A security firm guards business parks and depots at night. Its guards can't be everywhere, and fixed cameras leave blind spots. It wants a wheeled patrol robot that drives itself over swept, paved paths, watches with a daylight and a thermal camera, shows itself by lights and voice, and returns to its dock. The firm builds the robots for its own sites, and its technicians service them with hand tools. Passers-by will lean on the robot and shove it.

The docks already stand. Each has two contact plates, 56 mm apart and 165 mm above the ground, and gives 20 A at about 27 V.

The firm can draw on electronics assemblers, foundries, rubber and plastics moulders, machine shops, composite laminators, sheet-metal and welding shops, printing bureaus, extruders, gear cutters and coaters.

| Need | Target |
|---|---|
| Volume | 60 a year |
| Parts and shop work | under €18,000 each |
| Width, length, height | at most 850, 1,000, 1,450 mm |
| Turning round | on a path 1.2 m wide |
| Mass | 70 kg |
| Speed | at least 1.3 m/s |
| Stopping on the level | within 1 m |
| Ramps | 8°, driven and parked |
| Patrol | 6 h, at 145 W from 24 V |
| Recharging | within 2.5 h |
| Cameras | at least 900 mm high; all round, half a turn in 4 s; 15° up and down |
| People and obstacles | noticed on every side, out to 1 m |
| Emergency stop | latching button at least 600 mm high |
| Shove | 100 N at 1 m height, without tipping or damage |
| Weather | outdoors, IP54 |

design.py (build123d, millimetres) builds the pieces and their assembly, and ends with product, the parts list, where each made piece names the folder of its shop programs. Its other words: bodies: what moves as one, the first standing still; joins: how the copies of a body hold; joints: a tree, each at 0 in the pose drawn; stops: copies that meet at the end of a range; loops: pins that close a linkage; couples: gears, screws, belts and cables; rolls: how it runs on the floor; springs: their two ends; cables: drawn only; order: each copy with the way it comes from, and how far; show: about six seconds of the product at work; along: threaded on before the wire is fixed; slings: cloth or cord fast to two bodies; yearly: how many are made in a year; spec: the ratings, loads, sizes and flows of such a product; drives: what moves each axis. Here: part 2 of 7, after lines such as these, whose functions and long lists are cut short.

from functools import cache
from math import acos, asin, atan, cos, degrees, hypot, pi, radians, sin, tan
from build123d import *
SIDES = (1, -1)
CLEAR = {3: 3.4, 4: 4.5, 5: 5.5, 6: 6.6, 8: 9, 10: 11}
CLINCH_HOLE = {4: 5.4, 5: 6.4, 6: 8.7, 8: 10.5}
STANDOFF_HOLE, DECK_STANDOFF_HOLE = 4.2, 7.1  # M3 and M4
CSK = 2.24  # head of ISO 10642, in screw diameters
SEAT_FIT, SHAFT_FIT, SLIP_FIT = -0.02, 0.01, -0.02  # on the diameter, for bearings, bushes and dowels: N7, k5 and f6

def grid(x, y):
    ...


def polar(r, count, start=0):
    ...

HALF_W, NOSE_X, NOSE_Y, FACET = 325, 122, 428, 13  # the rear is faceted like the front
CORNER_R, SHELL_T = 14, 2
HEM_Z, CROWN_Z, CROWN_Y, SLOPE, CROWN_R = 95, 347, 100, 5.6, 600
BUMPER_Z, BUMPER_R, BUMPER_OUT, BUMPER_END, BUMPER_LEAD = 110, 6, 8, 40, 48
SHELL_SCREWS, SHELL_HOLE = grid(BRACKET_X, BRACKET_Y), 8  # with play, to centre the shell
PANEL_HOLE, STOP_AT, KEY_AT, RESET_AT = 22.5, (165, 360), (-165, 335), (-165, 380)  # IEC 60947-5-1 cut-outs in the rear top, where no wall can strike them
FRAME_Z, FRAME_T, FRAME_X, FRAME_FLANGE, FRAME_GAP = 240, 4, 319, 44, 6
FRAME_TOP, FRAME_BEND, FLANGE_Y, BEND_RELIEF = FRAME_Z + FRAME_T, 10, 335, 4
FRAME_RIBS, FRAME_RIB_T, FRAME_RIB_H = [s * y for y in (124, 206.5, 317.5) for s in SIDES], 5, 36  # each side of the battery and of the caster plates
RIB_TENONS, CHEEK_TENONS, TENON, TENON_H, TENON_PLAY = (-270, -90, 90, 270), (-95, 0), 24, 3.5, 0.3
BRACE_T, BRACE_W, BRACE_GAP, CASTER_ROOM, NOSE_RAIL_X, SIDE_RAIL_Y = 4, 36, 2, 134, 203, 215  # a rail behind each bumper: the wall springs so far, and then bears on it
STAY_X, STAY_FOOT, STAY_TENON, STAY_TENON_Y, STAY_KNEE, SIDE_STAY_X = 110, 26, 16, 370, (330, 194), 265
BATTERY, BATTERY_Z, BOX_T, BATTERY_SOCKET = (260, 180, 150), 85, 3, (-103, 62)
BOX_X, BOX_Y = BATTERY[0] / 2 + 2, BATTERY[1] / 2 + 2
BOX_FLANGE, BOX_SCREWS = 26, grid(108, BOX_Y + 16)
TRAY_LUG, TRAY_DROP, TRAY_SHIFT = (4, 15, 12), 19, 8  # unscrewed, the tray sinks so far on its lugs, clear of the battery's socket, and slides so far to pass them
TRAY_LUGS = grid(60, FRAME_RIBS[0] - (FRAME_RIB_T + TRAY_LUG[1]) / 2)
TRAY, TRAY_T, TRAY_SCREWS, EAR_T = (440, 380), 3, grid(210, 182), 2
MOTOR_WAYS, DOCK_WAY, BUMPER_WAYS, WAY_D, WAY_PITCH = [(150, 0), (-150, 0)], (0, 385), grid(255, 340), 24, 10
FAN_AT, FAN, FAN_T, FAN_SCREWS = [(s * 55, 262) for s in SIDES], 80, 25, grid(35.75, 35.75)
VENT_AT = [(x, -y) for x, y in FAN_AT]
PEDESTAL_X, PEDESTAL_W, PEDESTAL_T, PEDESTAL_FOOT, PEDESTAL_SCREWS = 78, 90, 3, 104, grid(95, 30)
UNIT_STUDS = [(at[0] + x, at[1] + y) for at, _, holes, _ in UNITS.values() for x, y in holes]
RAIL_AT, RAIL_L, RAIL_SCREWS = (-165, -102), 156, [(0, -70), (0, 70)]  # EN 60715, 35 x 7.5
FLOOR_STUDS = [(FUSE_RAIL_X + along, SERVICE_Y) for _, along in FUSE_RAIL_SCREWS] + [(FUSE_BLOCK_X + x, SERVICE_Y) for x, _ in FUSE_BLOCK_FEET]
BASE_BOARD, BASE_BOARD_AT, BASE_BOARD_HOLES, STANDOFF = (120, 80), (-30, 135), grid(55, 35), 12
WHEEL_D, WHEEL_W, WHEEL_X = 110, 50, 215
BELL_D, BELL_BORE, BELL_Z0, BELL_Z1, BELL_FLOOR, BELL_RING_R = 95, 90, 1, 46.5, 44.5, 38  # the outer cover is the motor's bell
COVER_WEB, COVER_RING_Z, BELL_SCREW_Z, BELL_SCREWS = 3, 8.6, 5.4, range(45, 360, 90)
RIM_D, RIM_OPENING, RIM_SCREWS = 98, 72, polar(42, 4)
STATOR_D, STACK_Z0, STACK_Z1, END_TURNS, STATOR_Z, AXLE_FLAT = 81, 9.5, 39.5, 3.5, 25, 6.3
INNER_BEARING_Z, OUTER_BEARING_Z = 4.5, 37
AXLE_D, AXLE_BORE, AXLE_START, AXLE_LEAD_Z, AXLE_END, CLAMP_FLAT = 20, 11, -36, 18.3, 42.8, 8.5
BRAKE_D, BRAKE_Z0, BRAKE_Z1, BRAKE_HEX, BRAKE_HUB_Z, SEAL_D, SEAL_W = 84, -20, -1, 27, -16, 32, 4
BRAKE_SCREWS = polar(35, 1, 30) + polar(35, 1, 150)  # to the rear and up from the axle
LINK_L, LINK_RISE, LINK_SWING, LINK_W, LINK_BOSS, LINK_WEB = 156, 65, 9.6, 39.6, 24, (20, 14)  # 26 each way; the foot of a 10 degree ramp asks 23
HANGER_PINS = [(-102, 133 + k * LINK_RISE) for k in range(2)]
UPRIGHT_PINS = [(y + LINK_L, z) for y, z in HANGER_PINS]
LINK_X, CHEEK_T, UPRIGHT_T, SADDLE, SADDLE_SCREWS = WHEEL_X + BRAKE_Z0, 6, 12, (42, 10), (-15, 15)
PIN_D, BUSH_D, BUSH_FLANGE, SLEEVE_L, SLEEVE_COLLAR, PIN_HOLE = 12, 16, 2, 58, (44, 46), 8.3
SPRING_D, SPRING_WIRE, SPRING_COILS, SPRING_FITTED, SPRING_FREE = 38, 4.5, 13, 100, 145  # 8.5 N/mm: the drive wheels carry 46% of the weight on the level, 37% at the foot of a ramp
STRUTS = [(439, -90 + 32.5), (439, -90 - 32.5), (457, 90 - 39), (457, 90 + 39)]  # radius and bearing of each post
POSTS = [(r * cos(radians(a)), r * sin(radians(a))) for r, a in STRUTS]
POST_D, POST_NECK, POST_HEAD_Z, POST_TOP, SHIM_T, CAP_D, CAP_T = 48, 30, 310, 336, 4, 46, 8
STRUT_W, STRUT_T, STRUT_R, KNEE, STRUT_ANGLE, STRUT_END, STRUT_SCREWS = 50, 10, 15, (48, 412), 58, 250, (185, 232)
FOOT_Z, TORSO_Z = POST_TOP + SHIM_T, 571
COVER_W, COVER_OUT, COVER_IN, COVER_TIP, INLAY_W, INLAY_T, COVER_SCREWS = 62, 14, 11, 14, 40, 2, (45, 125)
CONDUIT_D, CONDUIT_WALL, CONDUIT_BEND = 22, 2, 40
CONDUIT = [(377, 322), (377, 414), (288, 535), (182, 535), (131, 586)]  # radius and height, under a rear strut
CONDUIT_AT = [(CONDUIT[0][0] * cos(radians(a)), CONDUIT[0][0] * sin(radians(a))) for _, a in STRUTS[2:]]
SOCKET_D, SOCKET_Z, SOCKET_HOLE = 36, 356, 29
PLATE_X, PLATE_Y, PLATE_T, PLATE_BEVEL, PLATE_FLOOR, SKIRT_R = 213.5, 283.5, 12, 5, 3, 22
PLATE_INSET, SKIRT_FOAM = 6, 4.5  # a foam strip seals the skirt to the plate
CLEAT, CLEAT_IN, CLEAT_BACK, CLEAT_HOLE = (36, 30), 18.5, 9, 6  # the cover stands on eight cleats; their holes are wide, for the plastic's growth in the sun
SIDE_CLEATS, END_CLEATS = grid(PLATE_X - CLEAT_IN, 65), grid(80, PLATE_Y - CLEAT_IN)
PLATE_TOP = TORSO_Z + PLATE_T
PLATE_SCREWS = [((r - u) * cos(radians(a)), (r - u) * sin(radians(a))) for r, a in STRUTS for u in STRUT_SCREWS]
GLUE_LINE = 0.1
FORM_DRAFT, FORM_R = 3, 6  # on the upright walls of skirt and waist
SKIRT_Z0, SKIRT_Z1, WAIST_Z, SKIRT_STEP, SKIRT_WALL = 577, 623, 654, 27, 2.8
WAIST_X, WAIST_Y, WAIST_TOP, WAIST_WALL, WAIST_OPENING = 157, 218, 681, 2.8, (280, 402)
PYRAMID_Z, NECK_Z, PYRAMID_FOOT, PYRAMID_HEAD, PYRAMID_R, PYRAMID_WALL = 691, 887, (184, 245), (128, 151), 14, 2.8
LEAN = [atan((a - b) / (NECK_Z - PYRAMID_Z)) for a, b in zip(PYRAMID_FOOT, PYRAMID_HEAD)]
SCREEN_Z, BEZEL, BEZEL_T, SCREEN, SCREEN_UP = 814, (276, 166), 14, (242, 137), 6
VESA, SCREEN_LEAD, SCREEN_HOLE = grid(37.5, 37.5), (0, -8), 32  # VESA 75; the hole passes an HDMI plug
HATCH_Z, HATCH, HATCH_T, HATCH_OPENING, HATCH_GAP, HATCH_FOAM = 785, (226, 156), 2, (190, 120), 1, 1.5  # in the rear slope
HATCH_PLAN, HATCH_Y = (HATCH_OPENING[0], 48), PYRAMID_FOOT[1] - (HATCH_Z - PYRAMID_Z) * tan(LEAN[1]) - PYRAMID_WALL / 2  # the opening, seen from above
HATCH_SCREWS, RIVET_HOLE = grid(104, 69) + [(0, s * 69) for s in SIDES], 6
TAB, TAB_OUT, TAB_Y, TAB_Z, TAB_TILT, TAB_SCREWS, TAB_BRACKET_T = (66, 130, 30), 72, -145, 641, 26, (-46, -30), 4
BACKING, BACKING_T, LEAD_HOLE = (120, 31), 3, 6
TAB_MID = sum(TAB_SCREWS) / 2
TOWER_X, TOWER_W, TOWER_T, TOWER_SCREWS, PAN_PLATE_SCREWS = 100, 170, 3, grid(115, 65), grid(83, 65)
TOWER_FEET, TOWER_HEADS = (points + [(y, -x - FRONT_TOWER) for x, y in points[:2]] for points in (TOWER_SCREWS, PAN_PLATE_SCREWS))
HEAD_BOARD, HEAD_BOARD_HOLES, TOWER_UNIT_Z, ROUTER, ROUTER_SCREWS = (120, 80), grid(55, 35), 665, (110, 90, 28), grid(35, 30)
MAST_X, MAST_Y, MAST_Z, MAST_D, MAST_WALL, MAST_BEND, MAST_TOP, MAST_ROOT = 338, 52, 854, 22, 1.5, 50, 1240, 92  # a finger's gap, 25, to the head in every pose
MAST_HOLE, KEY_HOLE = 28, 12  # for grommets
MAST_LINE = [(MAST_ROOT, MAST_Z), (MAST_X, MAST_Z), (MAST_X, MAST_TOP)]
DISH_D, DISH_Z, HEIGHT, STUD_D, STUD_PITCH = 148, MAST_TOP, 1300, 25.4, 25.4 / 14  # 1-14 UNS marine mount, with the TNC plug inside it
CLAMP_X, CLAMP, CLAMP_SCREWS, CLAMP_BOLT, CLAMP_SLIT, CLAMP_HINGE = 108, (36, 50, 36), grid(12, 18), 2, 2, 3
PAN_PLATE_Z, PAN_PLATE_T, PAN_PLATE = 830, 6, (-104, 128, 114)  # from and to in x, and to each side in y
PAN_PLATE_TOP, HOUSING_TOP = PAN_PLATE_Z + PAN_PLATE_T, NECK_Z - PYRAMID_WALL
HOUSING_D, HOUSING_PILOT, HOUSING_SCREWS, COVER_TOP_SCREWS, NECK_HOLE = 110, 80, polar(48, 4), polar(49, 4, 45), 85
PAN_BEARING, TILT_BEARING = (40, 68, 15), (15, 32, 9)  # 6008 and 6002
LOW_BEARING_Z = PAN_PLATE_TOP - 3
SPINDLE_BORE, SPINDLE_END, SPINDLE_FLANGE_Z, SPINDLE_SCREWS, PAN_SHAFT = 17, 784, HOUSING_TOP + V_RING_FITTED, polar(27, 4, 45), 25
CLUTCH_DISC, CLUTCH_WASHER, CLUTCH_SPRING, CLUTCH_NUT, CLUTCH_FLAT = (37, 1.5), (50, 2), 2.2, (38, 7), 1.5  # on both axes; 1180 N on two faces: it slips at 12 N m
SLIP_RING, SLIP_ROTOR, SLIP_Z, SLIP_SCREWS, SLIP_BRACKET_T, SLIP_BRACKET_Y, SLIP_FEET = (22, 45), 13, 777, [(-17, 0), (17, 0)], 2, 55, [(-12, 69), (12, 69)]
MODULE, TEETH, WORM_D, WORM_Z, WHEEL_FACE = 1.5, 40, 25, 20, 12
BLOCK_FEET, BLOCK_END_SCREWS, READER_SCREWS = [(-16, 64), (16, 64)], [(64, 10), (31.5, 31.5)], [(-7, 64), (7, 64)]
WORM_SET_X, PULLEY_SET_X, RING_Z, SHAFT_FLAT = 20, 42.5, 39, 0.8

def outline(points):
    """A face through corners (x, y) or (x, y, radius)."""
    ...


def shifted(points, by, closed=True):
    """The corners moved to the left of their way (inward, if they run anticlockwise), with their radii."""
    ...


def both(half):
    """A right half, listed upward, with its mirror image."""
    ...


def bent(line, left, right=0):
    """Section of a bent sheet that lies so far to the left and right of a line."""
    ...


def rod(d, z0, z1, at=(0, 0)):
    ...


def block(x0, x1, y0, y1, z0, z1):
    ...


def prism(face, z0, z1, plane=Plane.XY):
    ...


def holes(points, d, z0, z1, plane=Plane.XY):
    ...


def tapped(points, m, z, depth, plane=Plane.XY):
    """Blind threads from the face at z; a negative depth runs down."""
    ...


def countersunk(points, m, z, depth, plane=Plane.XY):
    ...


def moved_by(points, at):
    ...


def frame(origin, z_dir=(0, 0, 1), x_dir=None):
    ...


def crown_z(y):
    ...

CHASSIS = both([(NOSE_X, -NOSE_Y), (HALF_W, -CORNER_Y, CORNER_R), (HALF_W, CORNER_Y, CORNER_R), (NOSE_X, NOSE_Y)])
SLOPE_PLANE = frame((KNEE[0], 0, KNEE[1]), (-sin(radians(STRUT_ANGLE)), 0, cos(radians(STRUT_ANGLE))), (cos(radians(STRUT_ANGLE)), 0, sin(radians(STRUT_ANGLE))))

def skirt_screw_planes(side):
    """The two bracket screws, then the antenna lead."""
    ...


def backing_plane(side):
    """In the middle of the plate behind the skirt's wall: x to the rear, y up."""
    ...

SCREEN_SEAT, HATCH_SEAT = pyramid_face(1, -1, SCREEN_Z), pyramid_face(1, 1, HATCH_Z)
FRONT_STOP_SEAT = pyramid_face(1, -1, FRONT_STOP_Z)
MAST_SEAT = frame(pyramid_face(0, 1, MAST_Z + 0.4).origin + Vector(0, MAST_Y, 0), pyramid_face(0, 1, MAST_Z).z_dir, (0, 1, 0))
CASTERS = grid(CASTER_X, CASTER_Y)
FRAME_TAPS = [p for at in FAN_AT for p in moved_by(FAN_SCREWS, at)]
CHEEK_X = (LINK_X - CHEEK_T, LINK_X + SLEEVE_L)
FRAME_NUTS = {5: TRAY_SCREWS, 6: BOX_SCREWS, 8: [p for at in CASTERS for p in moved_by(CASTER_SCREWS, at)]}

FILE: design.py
@cache
def make_frame_plate():  # the closed floor of the electronics bay; its slots and bend reliefs are welded shut
    with BuildPart() as plate:
        with BuildSketch(Plane.XZ):
            add(bent(both([(FRAME_X, FRAME_T - FRAME_FLANGE), (FRAME_X, FRAME_T, FRAME_BEND)]), FRAME_T))
        extrude(amount=FLANGE_Y, both=True)
        with BuildSketch():
            add(outline(shifted(CHASSIS, FRAME_GAP)))
            with Locations(*[(s * FRAME_X, 0) for s in SIDES]):
                Rectangle(2 * FRAME_BEND, 2 * FLANGE_Y, mode=Mode.SUBTRACT)
        extrude(amount=FRAME_T)
        with BuildSketch():
            with Locations(*grid(FRAME_X, FLANGE_Y + BEND_RELIEF / 2)):
                Rectangle(2 * (FRAME_BEND + BEND_RELIEF), BEND_RELIEF)
            with Locations(*[(x, y) for x in RIB_TENONS for y in FRAME_RIBS]):
                Rectangle(TENON + TENON_PLAY, FRAME_RIB_T + TENON_PLAY)
            with Locations(*[(s * (x + CHEEK_T / 2), y) for s in SIDES for x in CHEEK_X for y in CHEEK_TENONS]):
                Rectangle(CHEEK_T + TENON_PLAY, TENON + TENON_PLAY)
            with Locations(*grid(STAY_X, STAY_TENON_Y)):
                Rectangle(BRACE_T + TENON_PLAY, TENON + TENON_PLAY)
        extrude(amount=FRAME_T, mode=Mode.SUBTRACT)
        holes(POSTS, CLEAR[10], 0, FRAME_T)
        holes(SHELL_SCREWS, SHELL_HOLE, 0, FRAME_T)
        holes([*MOTOR_WAYS, DOCK_WAY, *BUMPER_WAYS, BATTERY_SOCKET], WAY_D, 0, FRAME_T)
        holes(FAN_AT + VENT_AT, FAN - 4, 0, FRAME_T)
        holes(FRAME_TAPS, 3, 0, FRAME_T)
        holes(FLOOR_STUDS, 4, 0, FRAME_T)
        for m, points in FRAME_NUTS.items():
            holes(points, CLINCH_HOLE[m], 0, FRAME_T)
    return plate.part


RIB_END, RIB_CORNER = FRAME_X - FRAME_T - TENON_PLAY, FRAME_BEND - FRAME_T


@cache
def make_frame_rib():
    with BuildPart() as rib:
        with BuildSketch():
            add(outline(both([(RIB_END, -FRAME_RIB_H), (RIB_END, -RIB_CORNER), (RIB_END - RIB_CORNER, 0)])))
            with Locations(*[(x, 0) for x in RIB_TENONS]):
                Rectangle(TENON, 2 * TENON_H)
        extrude(amount=FRAME_RIB_T)
    return rib.part


BRACE_IN, BRACE_TOP = SHELL_T + BRACE_GAP, BUMPER_Z + BRACE_T / 2
NOSE_RAIL_Y, SIDE_RAIL_X, SIDE_STAY_Y = NOSE_Y - BRACE_IN - BRACE_W / 2, HALF_W - BRACE_IN - BRACE_W / 2, FRAME_RIBS[0] + (FRAME_RIB_T + BRACE_T) / 2


@cache
def make_nose_rail():  # cut away where the casters swivel
    with BuildPart() as rail:
        with BuildSketch():
            with Locations((0, NOSE_RAIL_Y)):
                Rectangle(2 * NOSE_RAIL_X, BRACE_W)
            add(outline(shifted(CHASSIS, BRACE_IN)), mode=Mode.INTERSECT)
            with Locations(*CASTERS):
                Circle(CASTER_ROOM, mode=Mode.SUBTRACT)
            with Locations(*[(s * STAY_X, NOSE_RAIL_Y) for s in SIDES]):
                Rectangle(BRACE_T + TENON_PLAY, STAY_TENON + TENON_PLAY, mode=Mode.SUBTRACT)
        extrude(amount=BRACE_T)
    return rail.part


@cache
def make_side_rail():
    with BuildPart() as rail:
        with BuildSketch():
            with Locations((SIDE_RAIL_X, 0)):
                RectangleRounded(BRACE_W, 2 * SIDE_RAIL_Y, 4)
            with Locations(*CASTERS):
                Circle(CASTER_ROOM, mode=Mode.SUBTRACT)
            with Locations(*[(SIDE_RAIL_X, s * SIDE_STAY_Y) for s in SIDES]):
                Rectangle(STAY_TENON + TENON_PLAY, BRACE_T + TENON_PLAY, mode=Mode.SUBTRACT)
        extrude(amount=BRACE_T)
        holes(SHELL_SCREWS[:2], 14, 0, BRACE_T)  # for the driver
    return rail.part


@cache
def make_nose_stay():  # it is notched under the last rib and ends on the next, so that the two take a blow's moment
    back, front = FRAME_RIBS[2] + FRAME_RIB_T / 2, NOSE_RAIL_Y + STAY_FOOT / 2
    with BuildPart() as stay:
        with BuildSketch():
            add(outline([(back, FRAME_Z), (back, STAY_KNEE[1], 8), (*STAY_KNEE, 20), (front - STAY_FOOT, BRACE_TOP), (front, BRACE_TOP), (front, FRAME_Z)]))
            with Locations((STAY_TENON_Y, FRAME_Z)):
                Rectangle(TENON, 2 * TENON_H)
            with Locations((NOSE_RAIL_Y, BRACE_TOP)):
                Rectangle(STAY_TENON, 2 * TENON_H)
            with Locations((FRAME_RIBS[4], FRAME_Z)):
                Rectangle(FRAME_RIB_T + TENON_PLAY, 2 * FRAME_RIB_H, mode=Mode.SUBTRACT)
        extrude(amount=BRACE_T)
    return stay.part


@cache
def make_side_stay():  # it lies on a rib's end, in the corner of floor and flange
    with BuildPart() as stay:
        with BuildSketch():
            add(outline([(SIDE_STAY_X, FRAME_Z), (SIDE_STAY_X, FRAME_Z - FRAME_RIB_H), (RIB_END - STAY_FOOT, BRACE_TOP), (RIB_END, BRACE_TOP), (RIB_END, FRAME_Z - RIB_CORNER), (RIB_END - RIB_CORNER, FRAME_Z)]))
            with Locations((SIDE_RAIL_X, BRACE_TOP)):
                Rectangle(STAY_TENON, 2 * TENON_H)
        extrude(amount=BRACE_T)
    return stay.part


@cache
def make_tray_lug():  # welded on a rib, under the battery tray's flange
    with BuildPart() as lug:
        Box(*TRAY_LUG, align=(Align.CENTER, Align.CENTER, Align.MAX))
    return lug.part


@cache
def make_battery_tray():  # it comes down with the battery, once the robot is on a stand
    t, depth = BOX_T, FRAME_Z - BATTERY_Z
    with BuildPart() as tray:
        with BuildSketch(Plane.YZ):
            add(bent(both([(BOX_Y + BOX_FLANGE, depth), (BOX_Y, depth, 2 * t), (BOX_Y, 0, t)]), t))
        extrude(amount=BOX_X - 4, both=True)
        with BuildSketch(Plane.XZ):
            add(bent(both([(BOX_X, 25), (BOX_X, 0, t)]), t))
        extrude(amount=BOX_Y - 4, both=True)
        holes(grid(70, 45), 50, -t, 0)  # drains
        holes(BOX_SCREWS, CLEAR[6] + 1, depth - t, depth)
        reach = TRAY_LUG[1] / 2 + 1
        add([block(x - TRAY_SHIFT - 3, x - TRAY_SHIFT + 3, y - reach, y + reach, depth - t, depth) for x, y in TRAY_LUGS], mode=Mode.SUBTRACT)  # notches that pass the lugs
    return tray.part


@cache
def make_hanger_cheek():  # it stands in two slots of the floor and against a rib; each pair is welded with the sleeves bolted in
    (y, low), (_, high) = HANGER_PINS
    front, edge, tail = FRAME_RIBS[1] + FRAME_RIB_T / 2, 14, CHEEK_TENONS[1] + 30
    with BuildPart() as cheek:
        with BuildSketch():
            add(outline([(front, FRAME_Z), (front, low - edge, edge), (y + edge, low - edge, edge), (y + edge, high + 18, edge), (tail, FRAME_Z - 10, 4), (tail, FRAME_Z)]))
            with Locations(*[(at, FRAME_Z) for at in CHEEK_TENONS]):
                Rectangle(TENON, 2 * TENON_H)
        extrude(amount=CHEEK_T)
        holes(HANGER_PINS, PIN_HOLE, 0, CHEEK_T)
    return cheek.part


TRAY_STUDS = UNIT_STUDS + PEDESTAL_SCREWS + moved_by(RAIL_SCREWS, RAIL_AT)


@cache
def make_electronics_tray():
    with BuildPart() as tray:
        with BuildSketch():
            RectangleRounded(*TRAY, 6)
        extrude(amount=TRAY_T)
        holes(TRAY_SCREWS, CLEAR[5], 0, TRAY_T)
        holes([*MOTOR_WAYS, BATTERY_SOCKET], WAY_D + 6, 0, TRAY_T)
        holes(moved_by(BASE_BOARD_HOLES, BASE_BOARD_AT), STANDOFF_HOLE, 0, TRAY_T)
        holes(BOX_SCREWS, 13, 0, TRAY_T)  # round the frame's nuts
        holes(TRAY_STUDS, 4, 0, TRAY_T)
    return tray.part


PAD_T = 7  # squeezed to 5


@cache
def make_battery_pad():  # it also seals round the battery's socket
    with BuildPart() as pad:
        with BuildSketch():
            RectangleRounded(40, BATTERY[1] - 14, 5)
        extrude(amount=PAD_T)
        holes([(0, BATTERY_SOCKET[1])], WAY_D, 0, PAD_T)
    return pad.part


# ======================================================================== drive wheel and suspension but for tyre and cap

BUSH_SEAT, LINK_ENDS = BUSH_D + SEAT_FIT, [(0, 0), (LINK_L, 0)]


@cache
def make_swing_arm():
    with BuildPart() as arm:
        with BuildSketch() as web:
            Rectangle(LINK_L, LINK_WEB[1], align=(Align.MIN, Align.CENTER))
            with Locations(*LINK_ENDS):
                Circle(LINK_BOSS / 2)
            fillet(web.vertices().filter_by(lambda v: abs(abs(v.Y) - LINK_WEB[1] / 2) < 0.01), 12)
        extrude(amount=LINK_WEB[0])
        add([rod(LINK_BOSS, 0, LINK_W, at) for at in LINK_ENDS])
        holes(LINK_ENDS, BUSH_SEAT, 0, LINK_W)
    return arm.part


SLEEVE_R = (PIN_D - 0.03) / 2
SLEEVE_SECTION = [(PIN_HOLE / 2, 0), (SLEEVE_R - 0.4, 0), (SLEEVE_R, 0.4), (SLEEVE_R, SLEEVE_COLLAR[0]), (9, SLEEVE_COLLAR[0]), (9, SLEEVE_COLLAR[1]), (SLEEVE_R, SLEEVE_COLLAR[1]),
                  (SLEEVE_R, SLEEVE_L - 0.4), (SLEEVE_R - 0.4, SLEEVE_L), (PIN_HOLE / 2, SLEEVE_L)]


@cache
def make_pivot_sleeve():  # clamped by its bolt: a link turns on its long end, the damper's eye on its short one
    with BuildPart() as sleeve:
        with BuildSketch(Plane.XZ):
            add(outline(SLEEVE_SECTION))
        revolve(axis=Axis.Z)
    return sleeve.part


UPRIGHT_EYES, UPRIGHT_FOOT, AXLE_NOTCH = [(y, z - WHEEL_D / 2) for y, z in UPRIGHT_PINS], 0.5 - CLAMP_FLAT, AXLE_D + 0.05


@cache
def make_upright():  # the axle lies in an open notch, so that the wheel comes off with its cable
    (y, low), (_, high) = UPRIGHT_EYES
    with BuildPart() as upright:
        with BuildSketch():
            add(outline([(-24, UPRIGHT_FOOT), (24, UPRIGHT_FOOT), (40, 12, 10), (y + 12, low - 8, 20), (y + 12, high + 12, 12), (y - 12, high + 12, 12), (y - 12, low + 14, 20), (-40, 24, 8), (-40, 12, 8)]))
            with Locations((0, -AXLE_D / 2)):
                SlotCenterToCenter(AXLE_D, AXLE_NOTCH, rotation=90, mode=Mode.SUBTRACT)
        extrude(amount=UPRIGHT_T)
        holes(UPRIGHT_EYES, 8, 0, UPRIGHT_T)
        holes(BRAKE_SCREWS, CLEAR[5], 0, UPRIGHT_T)
        tapped([(x, UPRIGHT_T / 2) for x in SADDLE_SCREWS], 5, -UPRIGHT_FOOT, -12, Plane.XZ)
    return upright.part


@cache
def make_axle_saddle():  # it bears on the axle's flat, 0.5 short of the upright
    with BuildPart() as saddle:
        Box(SADDLE[0], UPRIGHT_T, SADDLE[1], align=(Align.CENTER, Align.CENTER, Align.MIN))
        holes([(x, 0) for x in SADDLE_SCREWS], CLEAR[5], 0, SADDLE[1])
    return saddle.part


@cache
def make_upright_cheek():
    with BuildPart() as cheek:
        with BuildSketch():
            SlotCenterToCenter(LINK_RISE, 22, rotation=90)
        extrude(amount=CHEEK_T)
        holes([(0, s * LINK_RISE / 2) for s in SIDES], PIN_HOLE, 0, CHEEK_T)
    return cheek.part


COLLAR_FACE, SADDLE_FLAT = INNER_BEARING_Z + 7, (BRAKE_Z0 - UPRIGHT_T - 0.1, BRAKE_Z0 + 0.1)
AXLE_SEATS, COVER_SEATS = [(d + SLIP_FIT) / 2 for d in (AXLE_D, 12)], [(32 + SEAT_FIT) / 2, (24 + SEAT_FIT / 2) / 2]  # 6804 and 6901: the turning outer rings are pressed in, the standing inner rings slide on
AXLE_SECTION = [(0, AXLE_START), (AXLE_D / 2 - 0.53, AXLE_START), (AXLE_D / 2 - 0.03, AXLE_START + 0.5), (AXLE_D / 2 - 0.03, INNER_BEARING_Z - 0.5), (AXLE_SEATS[0], INNER_BEARING_Z), (AXLE_SEATS[0], COLLAR_FACE),
                (11.5, COLLAR_FACE), (11.5, STATOR_Z), (7.48, STATOR_Z), (7.48, OUTER_BEARING_Z - 1.7), (7, OUTER_BEARING_Z - 1.2),
                (AXLE_SEATS[1], OUTER_BEARING_Z - 1.2), (AXLE_SEATS[1], AXLE_END - 0.5), (5.5, AXLE_END), (0, AXLE_END)]


@cache
def make_wheel_axle():  # the leads are threaded through the open collar before the inner cover goes on
    with BuildPart() as axle:
        with BuildSketch(Plane.XZ):
            add(outline(AXLE_SECTION))
        revolve(axis=Axis.Z)
        add(turned((0, AXLE_START), (AXLE_BORE / 2, AXLE_START), (AXLE_BORE / 2, AXLE_LEAD_Z + 3), (0, AXLE_LEAD_Z + 3 + AXLE_BORE / 2 / tan(radians(59)))), mode=Mode.SUBTRACT)
        holes([(0, AXLE_LEAD_Z)], AXLE_BORE, 0, AXLE_D, Plane.YZ)
        tapped([(0, 0)], 5, AXLE_END, -10)
        add(block(AXLE_FLAT, 10, -10, 10, STATOR_Z + 0.5, OUTER_BEARING_Z), mode=Mode.SUBTRACT)  # keys the stator
        add(block(CLAMP_FLAT, 11, -10, 10, *SADDLE_FLAT), mode=Mode.SUBTRACT)
    return axle.part


WHEEL_FACE_Z, BELL_R, BELL_RING_Z = WHEEL_W - 1, (BELL_D - 0.1) / 2, STACK_Z1 + 1
RIM_SECTION = [(BELL_D / 2 + 0.5, 0), (RIM_D / 2, 0), (RIM_D / 2, WHEEL_FACE_Z), (RIM_OPENING / 2, WHEEL_FACE_Z), (RIM_OPENING / 2, BELL_Z1), (BELL_D / 2, BELL_Z1), (BELL_D / 2, 0.5)]
BELL_SEATS = [frame((*polar(BELL_R - 0.15, 1, a)[0], BELL_SCREW_Z), (*polar(1, 1, a)[0], 0)) for a in BELL_SCREWS]


@cache
def make_wheel_rim():  # it slides off the shut motor with its tyre, once the cap and four screws are off
    with BuildPart() as rim:
        with BuildSketch(Plane.XZ):
            add(outline(RIM_SECTION))
        revolve(axis=Axis.Z)
        countersunk(RIM_SCREWS, 3, WHEEL_FACE_Z, BELL_Z1 - WHEEL_FACE_Z)
    return rim.part


COVER_PILOT = (BELL_BORE - 0.1) / 2
HEX_R, HEX_END = BRAKE_HEX / 2 / cos(radians(30)), BRAKE_Z1 - SEAL_W - 1
INNER_BOSS_R, OUTER_BOSS_R = 19, 15.5
INNER_COVER_SECTION = [(10.5, BRAKE_HUB_Z), (13, BRAKE_HUB_Z), (HEX_R, BRAKE_HUB_Z + 1.5), (HEX_R, HEX_END), (SEAL_D / 2, HEX_END + 0.8), (SEAL_D / 2, 0), (BELL_R, 0),
                       (BELL_R, BELL_Z0), (COVER_PILOT, BELL_Z0), (COVER_PILOT, COVER_RING_Z), (INNER_BOSS_R, COVER_RING_Z), (INNER_BOSS_R, COLLAR_FACE + 0.5),
                       (16.4, COLLAR_FACE + 0.5), (COVER_SEATS[0], COLLAR_FACE + 0.1), (COVER_SEATS[0], INNER_BEARING_Z), (14.5, INNER_BEARING_Z), (14.5, INNER_BEARING_Z - 1), (10.5, INNER_BEARING_Z - 1)]
OUTER_SEAT = [(12.4, OUTER_BEARING_Z), (COVER_SEATS[1], OUTER_BEARING_Z + 0.4), (COVER_SEATS[1], OUTER_BEARING_Z + 6.3), (10, OUTER_BEARING_Z + 6.3), (10, WHEEL_W - 2.6), (0, WHEEL_W - 2.6)]
BELL_OUTSIDE = [(RIM_OPENING / 2 - 0.2, WHEEL_FACE_Z), (RIM_OPENING / 2 - 0.2, BELL_Z1), (BELL_R - 0.5, BELL_Z1), (BELL_R, BELL_Z1 - 0.5), (BELL_R, BELL_Z0)]
ROTOR_SEAT = [(BELL_BORE / 2 + 0.5, BELL_Z0), (BELL_BORE / 2, BELL_Z0 + 0.5), (BELL_BORE / 2, STACK_Z1), (BELL_BORE / 2 - 1, STACK_Z1), (BELL_BORE / 2 - 1, BELL_RING_Z), (BELL_RING_R, BELL_RING_Z)]


@cache
def make_inner_wheel_cover():
    with BuildPart() as cover:
        with BuildSketch(Plane.XZ):
            add(outline(INNER_COVER_SECTION))
        revolve(axis=Axis.Z)
        add(ring(2 * INNER_BOSS_R, 2 * BELL_RING_R, COVER_WEB, COVER_RING_Z), mode=Mode.SUBTRACT)  # room for the windings
        add(rod(SEAL_D, BRAKE_HUB_Z, HEX_END) - hexagon(BRAKE_HEX, BRAKE_HUB_Z, HEX_END), mode=Mode.SUBTRACT)  # the hub of the brake's disc
        for seat in BELL_SEATS:
            holes([(0, 0)], 3, BELL_RING_R - BELL_R - 1, 0, seat)
    return cover.part


@cache
def make_outer_wheel_cover():  # the motor's bell: it carries the magnets, and the rim slides over it
    with BuildPart() as cover:
        with BuildSketch(Plane.XZ):
            add(outline([*OUTER_SEAT, (0, WHEEL_FACE_Z), *BELL_OUTSIDE, *ROTOR_SEAT, (BELL_RING_R, BELL_FLOOR), (OUTER_BOSS_R, BELL_FLOOR), (OUTER_BOSS_R, OUTER_BEARING_Z)]))
        revolve(axis=Axis.Z)
        holes(RIM_SCREWS, 3, BELL_RING_Z, BELL_Z1)
        for seat in BELL_SEATS:
            countersunk([(0, 0)], 3, 0, -3, seat)
            holes([(0, 0)], 3 * CSK, 0, 1, seat)
    return cover.part


@cache
def make_tyre():  # vulcanised on the primed rim; the two are changed together
    with BuildPart() as tyre:
        with BuildSketch(Plane.XZ):
            add(outline([(RIM_D / 2, 0), (WHEEL_D / 2, 0, 4), (WHEEL_D / 2, WHEEL_W, 4), (RIM_D / 2, WHEEL_W)]))
        revolve(axis=Axis.Z)
    return tyre.part


@cache
def make_hub_cap():
    with BuildPart() as cap:
        with BuildSketch():
            Circle(RIM_D / 2 - 0.5)
        extrude(amount=WHEEL_W - WHEEL_FACE_Z)
    return cap.part


@cache
def make_suspension_spring():
    with BuildPart() as spring:
        add(rod(SPRING_D, 0, SPRING_FITTED))
        holes([(0, 0)], SPRING_D - 2 * SPRING_WIRE, 0, SPRING_FITTED)
    return spring.part


# ======================================================================== struts

POST_H, POST_SHOULDER, POST_TAP = POST_TOP - FRAME_TOP, POST_HEAD_Z - FRAME_TOP, 22
POST_SECTION = [(0, 0), (POST_NECK / 2, 0), (POST_NECK / 2, POST_SHOULDER - 9), (POST_D / 2, POST_SHOULDER), (POST_D / 2, POST_H - 0.5), (POST_D / 2 - 0.5, POST_H), (0, POST_H)]
CAP_SECTION = [(0, 0), (CAP_D / 2, 0), (CAP_D / 2, CAP_T - 3), (CAP_D / 2 - 3, CAP_T), (0, CAP_T)]


@cache
def make_strut_post():
    with BuildPart() as post:
        with BuildSketch(Plane.XZ):
            add(outline(POST_SECTION))
        revolve(axis=Axis.Z)
        tapped([(0, 0)], 10, 0, POST_TAP)
        tapped([(0, 0)], 10, POST_H, -POST_TAP)
    return post.part


@cache
def make_strut_shim():
    with BuildPart() as shim:
        with BuildSketch():
            Circle(STRUT_W / 2)
            Circle(CLEAR[10] / 2, mode=Mode.SUBTRACT)
        extrude(amount=SHIM_T)
    return shim.part


@cache
def make_strut_cap():
    with BuildPart() as cap:
        with BuildSketch(Plane.XZ):
            add(outline(CAP_SECTION))
        revolve(axis=Axis.Z)
        countersunk([(0, 0)], 10, CAP_T, -CAP_T)
    return cap.part


@cache
def make_strut():
    t, r = STRUT_T / 2, STRUT_R + STRUT_T / 2
    shoulder = KNEE[0] + (TORSO_Z - t - KNEE[1]) / tan(radians(STRUT_ANGLE))
    with BuildPart() as strut:
        with BuildSketch(Plane.XZ):
            add(bent([(0, FOOT_Z + t), (KNEE[0], FOOT_Z + t, r), (*KNEE, r), (shoulder, TORSO_Z - t, r), (STRUT_END, TORSO_Z - t)], t, t))
        extrude(amount=STRUT_W / 2, both=True)
        add(rod(STRUT_W, FOOT_Z, FOOT_Z + STRUT_T))
        holes([(0, 0)], CLEAR[10], FOOT_Z, FOOT_Z + STRUT_T)
        holes([(u, 0) for u in STRUT_SCREWS], CLEAR[8], TORSO_Z - STRUT_T, TORSO_Z)
        holes([(u, 0) for u in COVER_SCREWS], 4, -t, t, SLOPE_PLANE)
    return strut.part


COVER_L, INLAY_Z = (TORSO_Z - KNEE[1]) / sin(radians(STRUT_ANGLE)), COVER_OUT - 2 - INLAY_T
COVER_R, COVER_SLOT, COVER_END_Z = 4, STRUT_W + 0.8, TORSO_Z - 0.5
INLAY_END = COVER_L - COVER_OUT / tan(radians(STRUT_ANGLE)) - 1


def tongue(width, end):
    tip = COVER_W / 2 - COVER_TIP - width / 2
    return outline([(tip, -width / 2, width / 2), (end, -width / 2), (end, width / 2), (tip, width / 2, width / 2)])


@cache
def make_strut_cover():
    with BuildPart() as cover:
        with BuildSketch(Plane.XY.offset(-COVER_IN)):
            add(tongue(COVER_W, COVER_L + 20))
        extrude(amount=COVER_IN + COVER_OUT)
        fillet(cover.faces().sort_by(Axis.Z)[-1].edges().sort_by(Axis.X)[:-1], COVER_R)
        add(prism(tongue(INLAY_W + 0.6, COVER_L + 30), INLAY_Z, COVER_OUT), mode=Mode.SUBTRACT)
        add(block(-30, COVER_L + 30, -COVER_SLOT / 2, COVER_SLOT / 2, -COVER_IN, STRUT_T / 2), mode=Mode.SUBTRACT)
        add(SLOPE_PLANE.location.inverse() * block(0, 400, -50, 50, COVER_END_Z, TORSO_Z + 100), mode=Mode.SUBTRACT)
        countersunk([(u, 0) for u in COVER_SCREWS], 4, INLAY_Z, -6)
    return cover.part


@cache
def make_strut_inlay():
    with BuildPart() as inlay:
        with BuildSketch():
            add(tongue(INLAY_W, INLAY_END))
        extrude(amount=INLAY_T)
    return inlay.part


@cache
def make_conduit():
    with BuildPart() as conduit:
        with BuildLine(Plane.XZ) as path:
            FilletPolyline(*CONDUIT, radius=CONDUIT_BEND)
        with BuildSketch(frame((CONDUIT[0][0], 0, CONDUIT[0][1]))):
            Circle(CONDUIT_D / 2)
            Circle(CONDUIT_D / 2 - CONDUIT_WALL, mode=Mode.SUBTRACT)
        sweep(path=path.line)
    return conduit.part


@cache
def make_conduit_socket():
    seat = crown_z(CONDUIT_AT[0][1])
    with BuildPart() as socket:
        add([rod(SOCKET_D - 3, -10, SOCKET_Z - seat), rod(SOCKET_D, SOCKET_Z - seat - 8, SOCKET_Z - seat), rod(SOCKET_D, -10, 5)])
        split(bisect_by=frame((0, 0, 0), (0, sin(radians(SLOPE)), cos(radians(SLOPE)))))
        add(rod(SOCKET_HOLE - 1, CONDUIT[0][1] - seat - 3, 5))
        holes([(0, 0)], CONDUIT_D + 0.3, CONDUIT[0][1] - seat, 50)
        holes([(0, 0)], CONDUIT_D - 2 * CONDUIT_WALL, -20, 50)
    return socket.part


# ======================================================================== torso

PLATE_RIM, PLATE_RIB, POCKET_R = 14, 6, 7
CONDUIT_SLOT = (144, 50, CONDUIT_D + 4)  # radius of its middle, length, width


@cache
def plate_pockets():
    with BuildSketch() as pockets:
        RectangleRounded(2 * (PLATE_X - PLATE_RIM), 2 * (PLATE_Y - PLATE_RIM), POCKET_R + 5)
        Rectangle(PLATE_RIB, 2 * PLATE_Y, mode=Mode.SUBTRACT)
        with Locations(*[(0, y) for y in (-150, 0, 150)]):
            Rectangle(2 * PLATE_X, PLATE_RIB, mode=Mode.SUBTRACT)
        with Locations(*[(s * TOWER_SCREWS[0][0], 0) for s in SIDES]):
            Rectangle(22, 300, mode=Mode.SUBTRACT)
        add(outline(both([(TOWER_SCREWS[0][0], -150), (TOWER_SCREWS[0][0], TOWER_FEET[-1][1] + 11)])), mode=Mode.SUBTRACT)
        with Locations(*SIDE_CLEATS):
            Rectangle(2 * CLEAT_BACK + 4, CLEAT[0], mode=Mode.SUBTRACT)
        with Locations(*END_CLEATS):
            Rectangle(CLEAT[0], 2 * CLEAT_BACK + 4, mode=Mode.SUBTRACT)
        for s in SIDES:  # solid over the struts
            for points in ([(96, -150), (150, -150), (PLATE_X, -230), (PLATE_X, -PLATE_Y), (135, -PLATE_Y), (96, -205)], [(104, 150), (160, 150), (PLATE_X, 205), (PLATE_X, PLATE_Y), (185, PLATE_Y), (104, 180)]):
                add(outline([(s * x, y) for x, y in points]), mode=Mode.SUBTRACT)
        fillet(pockets.vertices().filter_by(lambda v: max(abs(v.X) - PLATE_X, abs(v.Y) - PLATE_Y) < 0 and (PLATE_X - abs(v.X) > 30 or PLATE_Y - abs(v.Y) > 30)), POCKET_R)
    return pockets.sketch


@cache
def conduit_slots():
    with BuildSketch() as slots:
        for _, a in STRUTS[2:]:
            with Locations(Rot(0, 0, a) * Pos(CONDUIT_SLOT[0], 0)):
                SlotOverall(*CONDUIT_SLOT[1:])
    return slots.sketch


@cache
def make_torso_plate():
    with BuildPart() as plate:
        with BuildSketch():
            RectangleRounded(2 * (PLATE_X - PLATE_INSET), 2 * (PLATE_Y - PLATE_INSET), SKIRT_R - PLATE_INSET)
        extrude(amount=PLATE_T)
        chamfer(plate.faces().sort_by(Axis.Z)[0].edges(), PLATE_BEVEL)
        add([prism(face, PLATE_FLOOR, PLATE_T) for face in plate_pockets().faces()], mode=Mode.SUBTRACT)
        add([prism(face, 0, PLATE_T) for face in conduit_slots().faces()], mode=Mode.SUBTRACT)
        holes(PLATE_SCREWS, 8, 0, PLATE_T)
        holes(TOWER_FEET, 6, 0, PLATE_T)
        holes(SIDE_CLEATS + END_CLEATS, CLEAT_HOLE, 0, PLATE_T)
    return plate.part


CONDUIT_FOAM = 3
CONDUIT_CROSSING = CONDUIT[-1][0] + CONDUIT[-1][1] - TORSO_Z + CONDUIT_FOAM / 2


@cache
def make_conduit_gasket():  # shuts the slot under the plate, round the conduit at 45 degrees
    with BuildPart() as gasket:
        with BuildSketch():
            with Locations((CONDUIT_SLOT[0], 0)):
                SlotOverall(CONDUIT_SLOT[1] + 20, CONDUIT_SLOT[2] + 20)
            with Locations((CONDUIT_CROSSING, 0)):
                Ellipse((CONDUIT_D / 2) / cos(radians(45)) + 0.5, CONDUIT_D / 2 - 0.3, mode=Mode.SUBTRACT)
        extrude(amount=CONDUIT_FOAM)
    return gasket.part


def stack(line, wall, half, radius):
    """A solid through rounded rectangles, at each (outward, height) of a line, less a wall. The line's ends on the axis only close it."""
    with BuildPart() as body:
        for (outside, _), (out, z, _) in zip(line, shifted(line, wall, False)):
            if outside > -half[0]:
                with BuildSketch(Plane.XY.offset(z)):
                    RectangleRounded(2 * (half[0] + out), 2 * (half[1] + out), radius + out - outside)
        loft(ruled=True)
    return body.part


def blended(body, heights, radius):
    return body.fillet(radius, [e for e in body.edges() if e.bounding_box().size.Z < 0.01 and any(abs(e.center().Z - z) < 0.01 for z in heights)])


@cache
def skirt_body(wall, past=0):
    lean = tan(radians(FORM_DRAFT))
    band = -(SKIRT_Z1 - SKIRT_Z0) * lean
    line = [((past + wall) * lean, SKIRT_Z0 - past - wall), (band, SKIRT_Z1), (band - SKIRT_STEP, WAIST_Z), (-PLATE_X, WAIST_Z)]
    return blended(stack(line, wall, (PLATE_X, PLATE_Y), SKIRT_R), [p[1] for p in shifted(line, wall, False)[1:-1]], FORM_R - wall)


SKIRT_HOLES = [hole for side in SIDES for hole in zip(skirt_screw_planes(side), (CLEAR[4], CLEAR[4], LEAD_HOLE))]


@cache
def make_skirt():
    with BuildPart() as skirt:
        add(skirt_body(0))
        add(skirt_body(SKIRT_WALL), mode=Mode.SUBTRACT)
        with BuildSketch(Plane.XY.offset(WAIST_Z)):
            RectangleRounded(*WAIST_OPENING, 12)
        extrude(amount=-5, mode=Mode.SUBTRACT)
        for plane, d in SKIRT_HOLES:
            holes([(0, 0)], d, -5, 1, plane)
    return skirt.part


CLEAT_FACE = [CLEAT_IN - GLUE_LINE - SKIRT_WALL / cos(radians(FORM_DRAFT)) - (PLATE_TOP + z - SKIRT_Z0) * tan(radians(FORM_DRAFT)) for z in (0, CLEAT[1])]
CLEAT_SECTION = [(-CLEAT_BACK, 0), (CLEAT_FACE[0], 0), (CLEAT_FACE[1], CLEAT[1]), (CLEAT_FACE[1] - 6, CLEAT[1]), (-CLEAT_BACK, CLEAT[1] / 2)]


@cache
def make_skirt_cleat():  # cemented inside the skirt, and screwed down on the torso plate
    with BuildPart() as cleat:
        with BuildSketch(Plane.XZ):
            add(outline(CLEAT_SECTION))
        extrude(amount=CLEAT[0] / 2, both=True)
        holes([(0, 0)], 5, 0, 10)
    return cleat.part

@cache
def waist_body(wall, past=0):
    flare, bevel = PYRAMID_FOOT[0] - WAIST_X + 1, PYRAMID_Z - WAIST_TOP
    line = [(-WAIST_X, WAIST_Z), ((WAIST_Z - WAIST_TOP) * tan(radians(FORM_DRAFT)), WAIST_Z), (0, WAIST_TOP - 1), (flare - bevel, WAIST_TOP), (flare + past + wall, PYRAMID_Z + past + wall)]
    floor, shoulder, brim = (p[1] for p in shifted(line, wall, False)[1:-1])
    return blended(blended(stack(line, wall, (WAIST_X, WAIST_Y), PYRAMID_R), (floor, brim), FORM_R - wall), [shoulder], FORM_R - WAIST_WALL + wall)


@cache
def make_waist():
    with BuildPart() as waist:
        add(waist_body(0))
        add(waist_body(WAIST_WALL), mode=Mode.SUBTRACT)
        with BuildSketch(Plane.XY.offset(WAIST_Z)):
            RectangleRounded(2 * PYRAMID_FOOT[0], 2 * PYRAMID_FOOT[1], PYRAMID_R)
        extrude(amount=PYRAMID_Z - GLUE_LINE - WAIST_Z, mode=Mode.INTERSECT)
        with BuildSketch(Plane.XY.offset(WAIST_Z)):
            RectangleRounded(*WAIST_OPENING, 12)
        extrude(amount=5, mode=Mode.SUBTRACT)
    return waist.part


@cache
def pyramid_body(wall, past=0):
    with BuildPart() as body:
        for z in (PYRAMID_Z - past, NECK_Z - wall):
            with BuildSketch(Plane.XY.offset(z)):
                RectangleRounded(*(2 * (foot - (z - PYRAMID_Z) * tan(lean) - wall / cos(lean)) for foot, lean in zip(PYRAMID_FOOT, LEAN)), PYRAMID_R - wall)
        loft(ruled=True)
        fillet(body.faces().sort_by(Axis.Z)[-1].edges(), 7 - wall)
    return body.part


MAST_BOLT, CLAMP_FEET = (CLAMP_X + CLAMP_BOLT, MAST_Y), moved_by(CLAMP_SCREWS, (CLAMP_X, MAST_Y))
PYRAMID_HOLES = [(SCREEN_SEAT, VESA, CLEAR[4]), (SCREEN_SEAT, [SCREEN_LEAD], SCREEN_HOLE), (FRONT_STOP_SEAT, [(0, 0)], PANEL_HOLE), (HATCH_SEAT, HATCH_SCREWS, RIVET_HOLE), (MAST_SEAT, [(0, 0)], MAST_HOLE)]


@cache
def make_pyramid():
    with BuildPart() as pyramid:
        add(pyramid_body(0))
        add(pyramid_body(PYRAMID_WALL, 1), mode=Mode.SUBTRACT)
        holes([(0, 0)], NECK_HOLE, HOUSING_TOP, NECK_Z)
        holes(COVER_TOP_SCREWS, CLEAR[4], HOUSING_TOP, NECK_Z)
        holes([MAST_BOLT], KEY_HOLE, HOUSING_TOP, NECK_Z)  # for the key, and plugged
        for plane, points, d in PYRAMID_HOLES:
            holes(points, d, -5, 1, plane)
        with BuildSketch(Plane.XY.offset(PYRAMID_Z)), Locations((0, HATCH_Y)):
            RectangleRounded(*HATCH_PLAN, 6)
        extrude(amount=NECK_Z - PYRAMID_Z, mode=Mode.SUBTRACT)
    return pyramid.part


@cache
def make_hatch():  # to the pan drive, the board and the router
    with BuildPart() as hatch:
        with BuildSketch():
            RectangleRounded(*HATCH, 9)
        extrude(amount=HATCH_T)
        holes(HATCH_SCREWS, CLEAR[4], 0, HATCH_T)
        holes([(0, 0)], PANEL_HOLE, 0, HATCH_T)
    return hatch.part


@cache
def make_hatch_gasket():
    with BuildPart() as gasket:
        with BuildSketch():
            RectangleRounded(*HATCH, 9)
            RectangleRounded(*HATCH_OPENING, 6, mode=Mode.SUBTRACT)
        extrude(amount=HATCH_FOAM)
        holes(HATCH_SCREWS, 9.5, 0, HATCH_FOAM)
    return gasket.part


BEZEL_BACK = 3


@cache
def make_screen_bezel():
    with BuildPart() as bezel:
        with BuildSketch():
            RectangleRounded(*BEZEL, 3)
        extrude(amount=BEZEL_T)
        chamfer(bezel.faces().sort_by(Axis.Z)[-1].edges(), 1.5)
        with BuildSketch(Plane.XY.offset(BEZEL_BACK)), Locations((0, SCREEN_UP)):
            RectangleRounded(SCREEN[0] + 1, SCREEN[1] + 1, 1)
        extrude(amount=BEZEL_T, mode=Mode.SUBTRACT)
        holes(VESA, CLEAR[4], 0, BEZEL_T)
        holes([SCREEN_LEAD], SCREEN_HOLE, 0, BEZEL_T)
    return bezel.part


TAB_PANE, TAB_PANE_T, TAB_WALL = (TAB[0] - 7, TAB[1] - 7), 2, 3
TAB_HOLES = [(0, y) for y in TAB_SCREWS]


@cache
def make_side_tab():
    w, h, t = TAB
    with BuildPart() as tab:
        with BuildSketch():
            RectangleRounded(w, h, 4)
        extrude(amount=-t)
        chamfer(tab.faces().sort_by(Axis.Z)[-1].edges(), 1.5)
        chamfer(tab.faces().sort_by(Axis.Z)[0].edges(), 3)
        with BuildSketch():
            RectangleRounded(TAB_PANE[0] + 0.6, TAB_PANE[1] + 0.6, 2)
        extrude(amount=-TAB_PANE_T, mode=Mode.SUBTRACT)
        with BuildSketch():
            RectangleRounded(w - 12, h - 12, 2)
        extrude(amount=TAB_WALL - t, mode=Mode.SUBTRACT)
        add(block(5 - w / 2, w / 2 - 5, 5 - h / 2, TAB_SCREWS[1] + 8, -t + 1, -t + 12))  # solid in front of the bracket
        holes(TAB_HOLES, 5, -t, -t + 10)
        holes([(0, -12)], 5, -t, 0)
    return tab.part


@cache
def make_tab_pane():
    with BuildPart() as pane:
        with BuildSketch():
            RectangleRounded(*TAB_PANE, 2)
        extrude(amount=TAB_PANE_T)
    return pane.part


@cache
def make_tab_bracket():
    t, back, spread = TAB_BRACKET_T, -TAB[2] - TAB_BRACKET_T, [y - TAB_MID for y in TAB_SCREWS]
    with BuildPart() as bracket:
        with BuildSketch(Plane.XZ):
            add(bent([(0, -4), (0, back, 2 * t), (TAB_OUT + 10, back)], t))
        extrude(amount=15, both=True)
        holes([(TAB_OUT, y) for y in spread], CLEAR[4], back, back + t)
        holes([(y, -12) for y in spread], CLEAR[4], 0, t, Plane.YZ)
    return bracket.part


@cache
def make_tab_backing():  # spreads a knock on the tab over the skirt's wall
    *nuts, lead_in = [tuple(backing_plane(1).to_local_coords(plane.origin))[:2] for plane in skirt_screw_planes(1)]
    with BuildPart() as backing:
        with BuildSketch():
            RectangleRounded(*BACKING, 3)
        extrude(amount=BACKING_T / 2, both=True)
        holes(nuts, CLINCH_HOLE[4], -BACKING_T, BACKING_T)
        holes([lead_in], LEAD_HOLE, -BACKING_T, BACKING_T)
    return backing.part


TOWER_H = PAN_PLATE_Z - PLATE_TOP


@cache
def make_tower_side():
    t, up = TOWER_T, TOWER_UNIT_Z - PLATE_TOP
    with BuildPart() as tower:
        with BuildSketch(Plane.XZ):
            add(bent([(TOWER_X + 24, t), (TOWER_X, t, t + 1), (TOWER_X, TOWER_H, 2 * t + 1), (TOWER_X - 27, TOWER_H)], t))
        extrude(amount=TOWER_W / 2, both=True)
        holes(TOWER_SCREWS[:2], CLEAR[6], 0, t)
        holes(PAN_PLATE_SCREWS[:2], CLINCH_HOLE[6], TOWER_H - t, TOWER_H)
        holes(moved_by(HEAD_BOARD_HOLES, (0, up)), STANDOFF_HOLE, 0, TOWER_X, Plane.YZ)
        holes(moved_by(ROUTER_SCREWS, (0, up)), CLEAR[4], 0, TOWER_X, Plane.YZ)
        with BuildSketch(Plane.YZ), Locations((0, TOWER_H - 65)):
            RectangleRounded(110, 70, 15)
        extrude(amount=TOWER_X, mode=Mode.SUBTRACT)
    return tower.part


@cache
def make_mast():
    with BuildPart() as mast:
        with BuildLine(Plane.XZ) as path:
            FilletPolyline(*MAST_LINE, radius=MAST_BEND)
        with BuildSketch(frame((MAST_ROOT, 0, MAST_Z), (1, 0, 0))):
            Circle(MAST_D / 2)
            Circle(MAST_D / 2 - MAST_WALL, mode=Mode.SUBTRACT)
        sweep(path=path.line)
        holes([(MAST_BOLT[0], 0)], CLEAR[5], MAST_Z - MAST_D, MAST_Z + MAST_D)
    return mast.part


STUD_COLLAR, STUD_COLLAR_D, STUD_RELIEF, STUD_L, STUD_BORE, STUD_PLUG = 4, 30, 4, 22, 16, MAST_D / 2 - MAST_WALL - 0.1
STUD_SECTION = [(STUD_BORE / 2, -20), (STUD_PLUG - 0.5, -20), (STUD_PLUG, -19.5), (STUD_PLUG, 0), (STUD_COLLAR_D / 2, 0), (STUD_COLLAR_D / 2, STUD_COLLAR), (11.3, STUD_COLLAR), (11.3, STUD_COLLAR + STUD_RELIEF),
                (STUD_D / 2, STUD_COLLAR + STUD_RELIEF), (STUD_D / 2, STUD_COLLAR + STUD_L - 1.4), (STUD_D / 2 - 1.4, STUD_COLLAR + STUD_L), (STUD_BORE / 2, STUD_COLLAR + STUD_L)]


@cache
def make_mast_stud():  # 1-14 UNS; the bore takes a TNC plug
    with BuildPart() as stud:
        with BuildSketch(Plane.XZ):
            add(outline(STUD_SECTION))
        revolve(axis=Axis.Z)
    return stud.part


CLAMP_BORE, CLAMP_Z = MAST_D + 0.1, MAST_Z - PAN_PLATE_TOP


@cache
def make_mast_clamp():  # one bolt draws the slit shut and pins the tube
    l, w, h = CLAMP
    with BuildPart() as clamp:
        Box(l, w, h, align=(Align.CENTER, Align.CENTER, Align.MIN))
        holes([(0, CLAMP_Z)], CLAMP_BORE, -l, l, Plane.YZ)
        add(block(-l, l, -w, w / 2 - CLAMP_HINGE, CLAMP_Z - CLAMP_SLIT / 2, CLAMP_Z + CLAMP_SLIT / 2), mode=Mode.SUBTRACT)
        holes([(CLAMP_BOLT, 0)], CLEAR[5], h / 2, h)
        holes([(CLAMP_BOLT, 0)], 5, 0, h / 2)
        tapped(CLAMP_SCREWS, 5, 0, 12)
    return clamp.part


# ======================================================================== pan and tilt

@cache
def make_pan_plate():
    x0, x1, y = PAN_PLATE
    with BuildPart() as plate:
        with BuildSketch():
            add(outline([(x0, -y, 12), (-x0, -y, 12), (-x0, MAST_Y - 55, 12), (x1, MAST_Y - 30, 6), (x1, MAST_Y + 30, 6), (-x0, y, 12), (x0, y, 12)]))
        extrude(amount=PAN_PLATE_T)
        holes([(0, 0)], HOUSING_PILOT, 0, PAN_PLATE_T)
        holes(HOUSING_SCREWS, CLEAR[5], 0, PAN_PLATE_T)
        countersunk(CLAMP_FEET, 5, 0, PAN_PLATE_T)
        holes([(x, -y) for x, y in BLOCK_FEET], 6, 0, PAN_PLATE_T)  # play to set the mesh
        holes(TOWER_HEADS, CLEAR[6], 0, PAN_PLATE_T)
        holes(SLIP_FEET, 4, 0, PAN_PLATE_T)
    return plate.part


@cache
def make_slip_ring_bracket():
    t, top = SLIP_BRACKET_T, PAN_PLATE_Z - SLIP_Z
    with BuildPart() as bracket:
        with BuildSketch(Plane.YZ):
            add(bent([(-16, 0), (SLIP_BRACKET_Y + t, 0, 2 * t), (SLIP_BRACKET_Y + t, top - t, t), (SLIP_FEET[0][1] + 8, top - t)], t))
        extrude(amount=25, both=True)
        holes([(0, 0)], SLIP_ROTOR + 3, 0, t)
        holes(SLIP_SCREWS, CLINCH_HOLE[4], 0, t)
        holes(SLIP_FEET, CLEAR[4], top - t, top)
    return bracket.part


HOUSING_H, PILOT_H, SEAT_R = HOUSING_TOP - PAN_PLATE_TOP, PAN_PLATE_TOP - LOW_BEARING_Z, (PAN_BEARING[1] + SEAT_FIT) / 2
HOUSING_SECTION = [(SEAT_R + 0.5, -PILOT_H), (HOUSING_PILOT / 2 - 0.7, -PILOT_H), (HOUSING_PILOT / 2 - 0.2, 0.5 - PILOT_H), (HOUSING_PILOT / 2 - 0.2, 0), (HOUSING_D / 2, 0), (HOUSING_D / 2, HOUSING_H),
                   (SEAT_R + 0.5, HOUSING_H), (SEAT_R, HOUSING_H - 0.5), (SEAT_R, HOUSING_H - PAN_BEARING[2]), (SEAT_R - 3, HOUSING_H - PAN_BEARING[2]),
                   (SEAT_R - 3, PAN_BEARING[2] - PILOT_H), (SEAT_R, PAN_BEARING[2] - PILOT_H), (SEAT_R, 0.5 - PILOT_H)]


@cache
def make_pan_housing():
    with BuildPart() as housing:
        with BuildSketch(Plane.XZ):
            add(outline(HOUSING_SECTION))
        revolve(axis=Axis.Z)
        tapped(HOUSING_SCREWS, 5, 0, 12)
        tapped(COVER_TOP_SCREWS, 4, HOUSING_H, -11)
    return housing.part


NUT_Z, SPINDLE_R, LOW_SEAT_R = LOW_BEARING_Z - 9, (PAN_BEARING[0] + SHAFT_FIT) / 2, (PAN_BEARING[0] + SLIP_FIT) / 2  # the lower ring slides, so that the nut can set the bearings
CLUTCH_DISCS = [PAN_PLATE_Z - WORM_Z + WHEEL_FACE / 2, PAN_PLATE_Z - WORM_Z - WHEEL_FACE / 2 - CLUTCH_DISC[1]]
CLUTCH_WASHER_Z = CLUTCH_DISCS[1] - CLUTCH_WASHER[1]
CLUTCH_NUT_Z, CLUTCH_SHOULDER = CLUTCH_WASHER_Z - CLUTCH_SPRING - CLUTCH_NUT[1], CLUTCH_DISCS[0] + CLUTCH_DISC[1]
RING_SEAT, RING_SEAT_Z, PAN_SHAFT_R = 20, PAN_PLATE_Z - RING_Z, PAN_SHAFT / 2 - 0.02
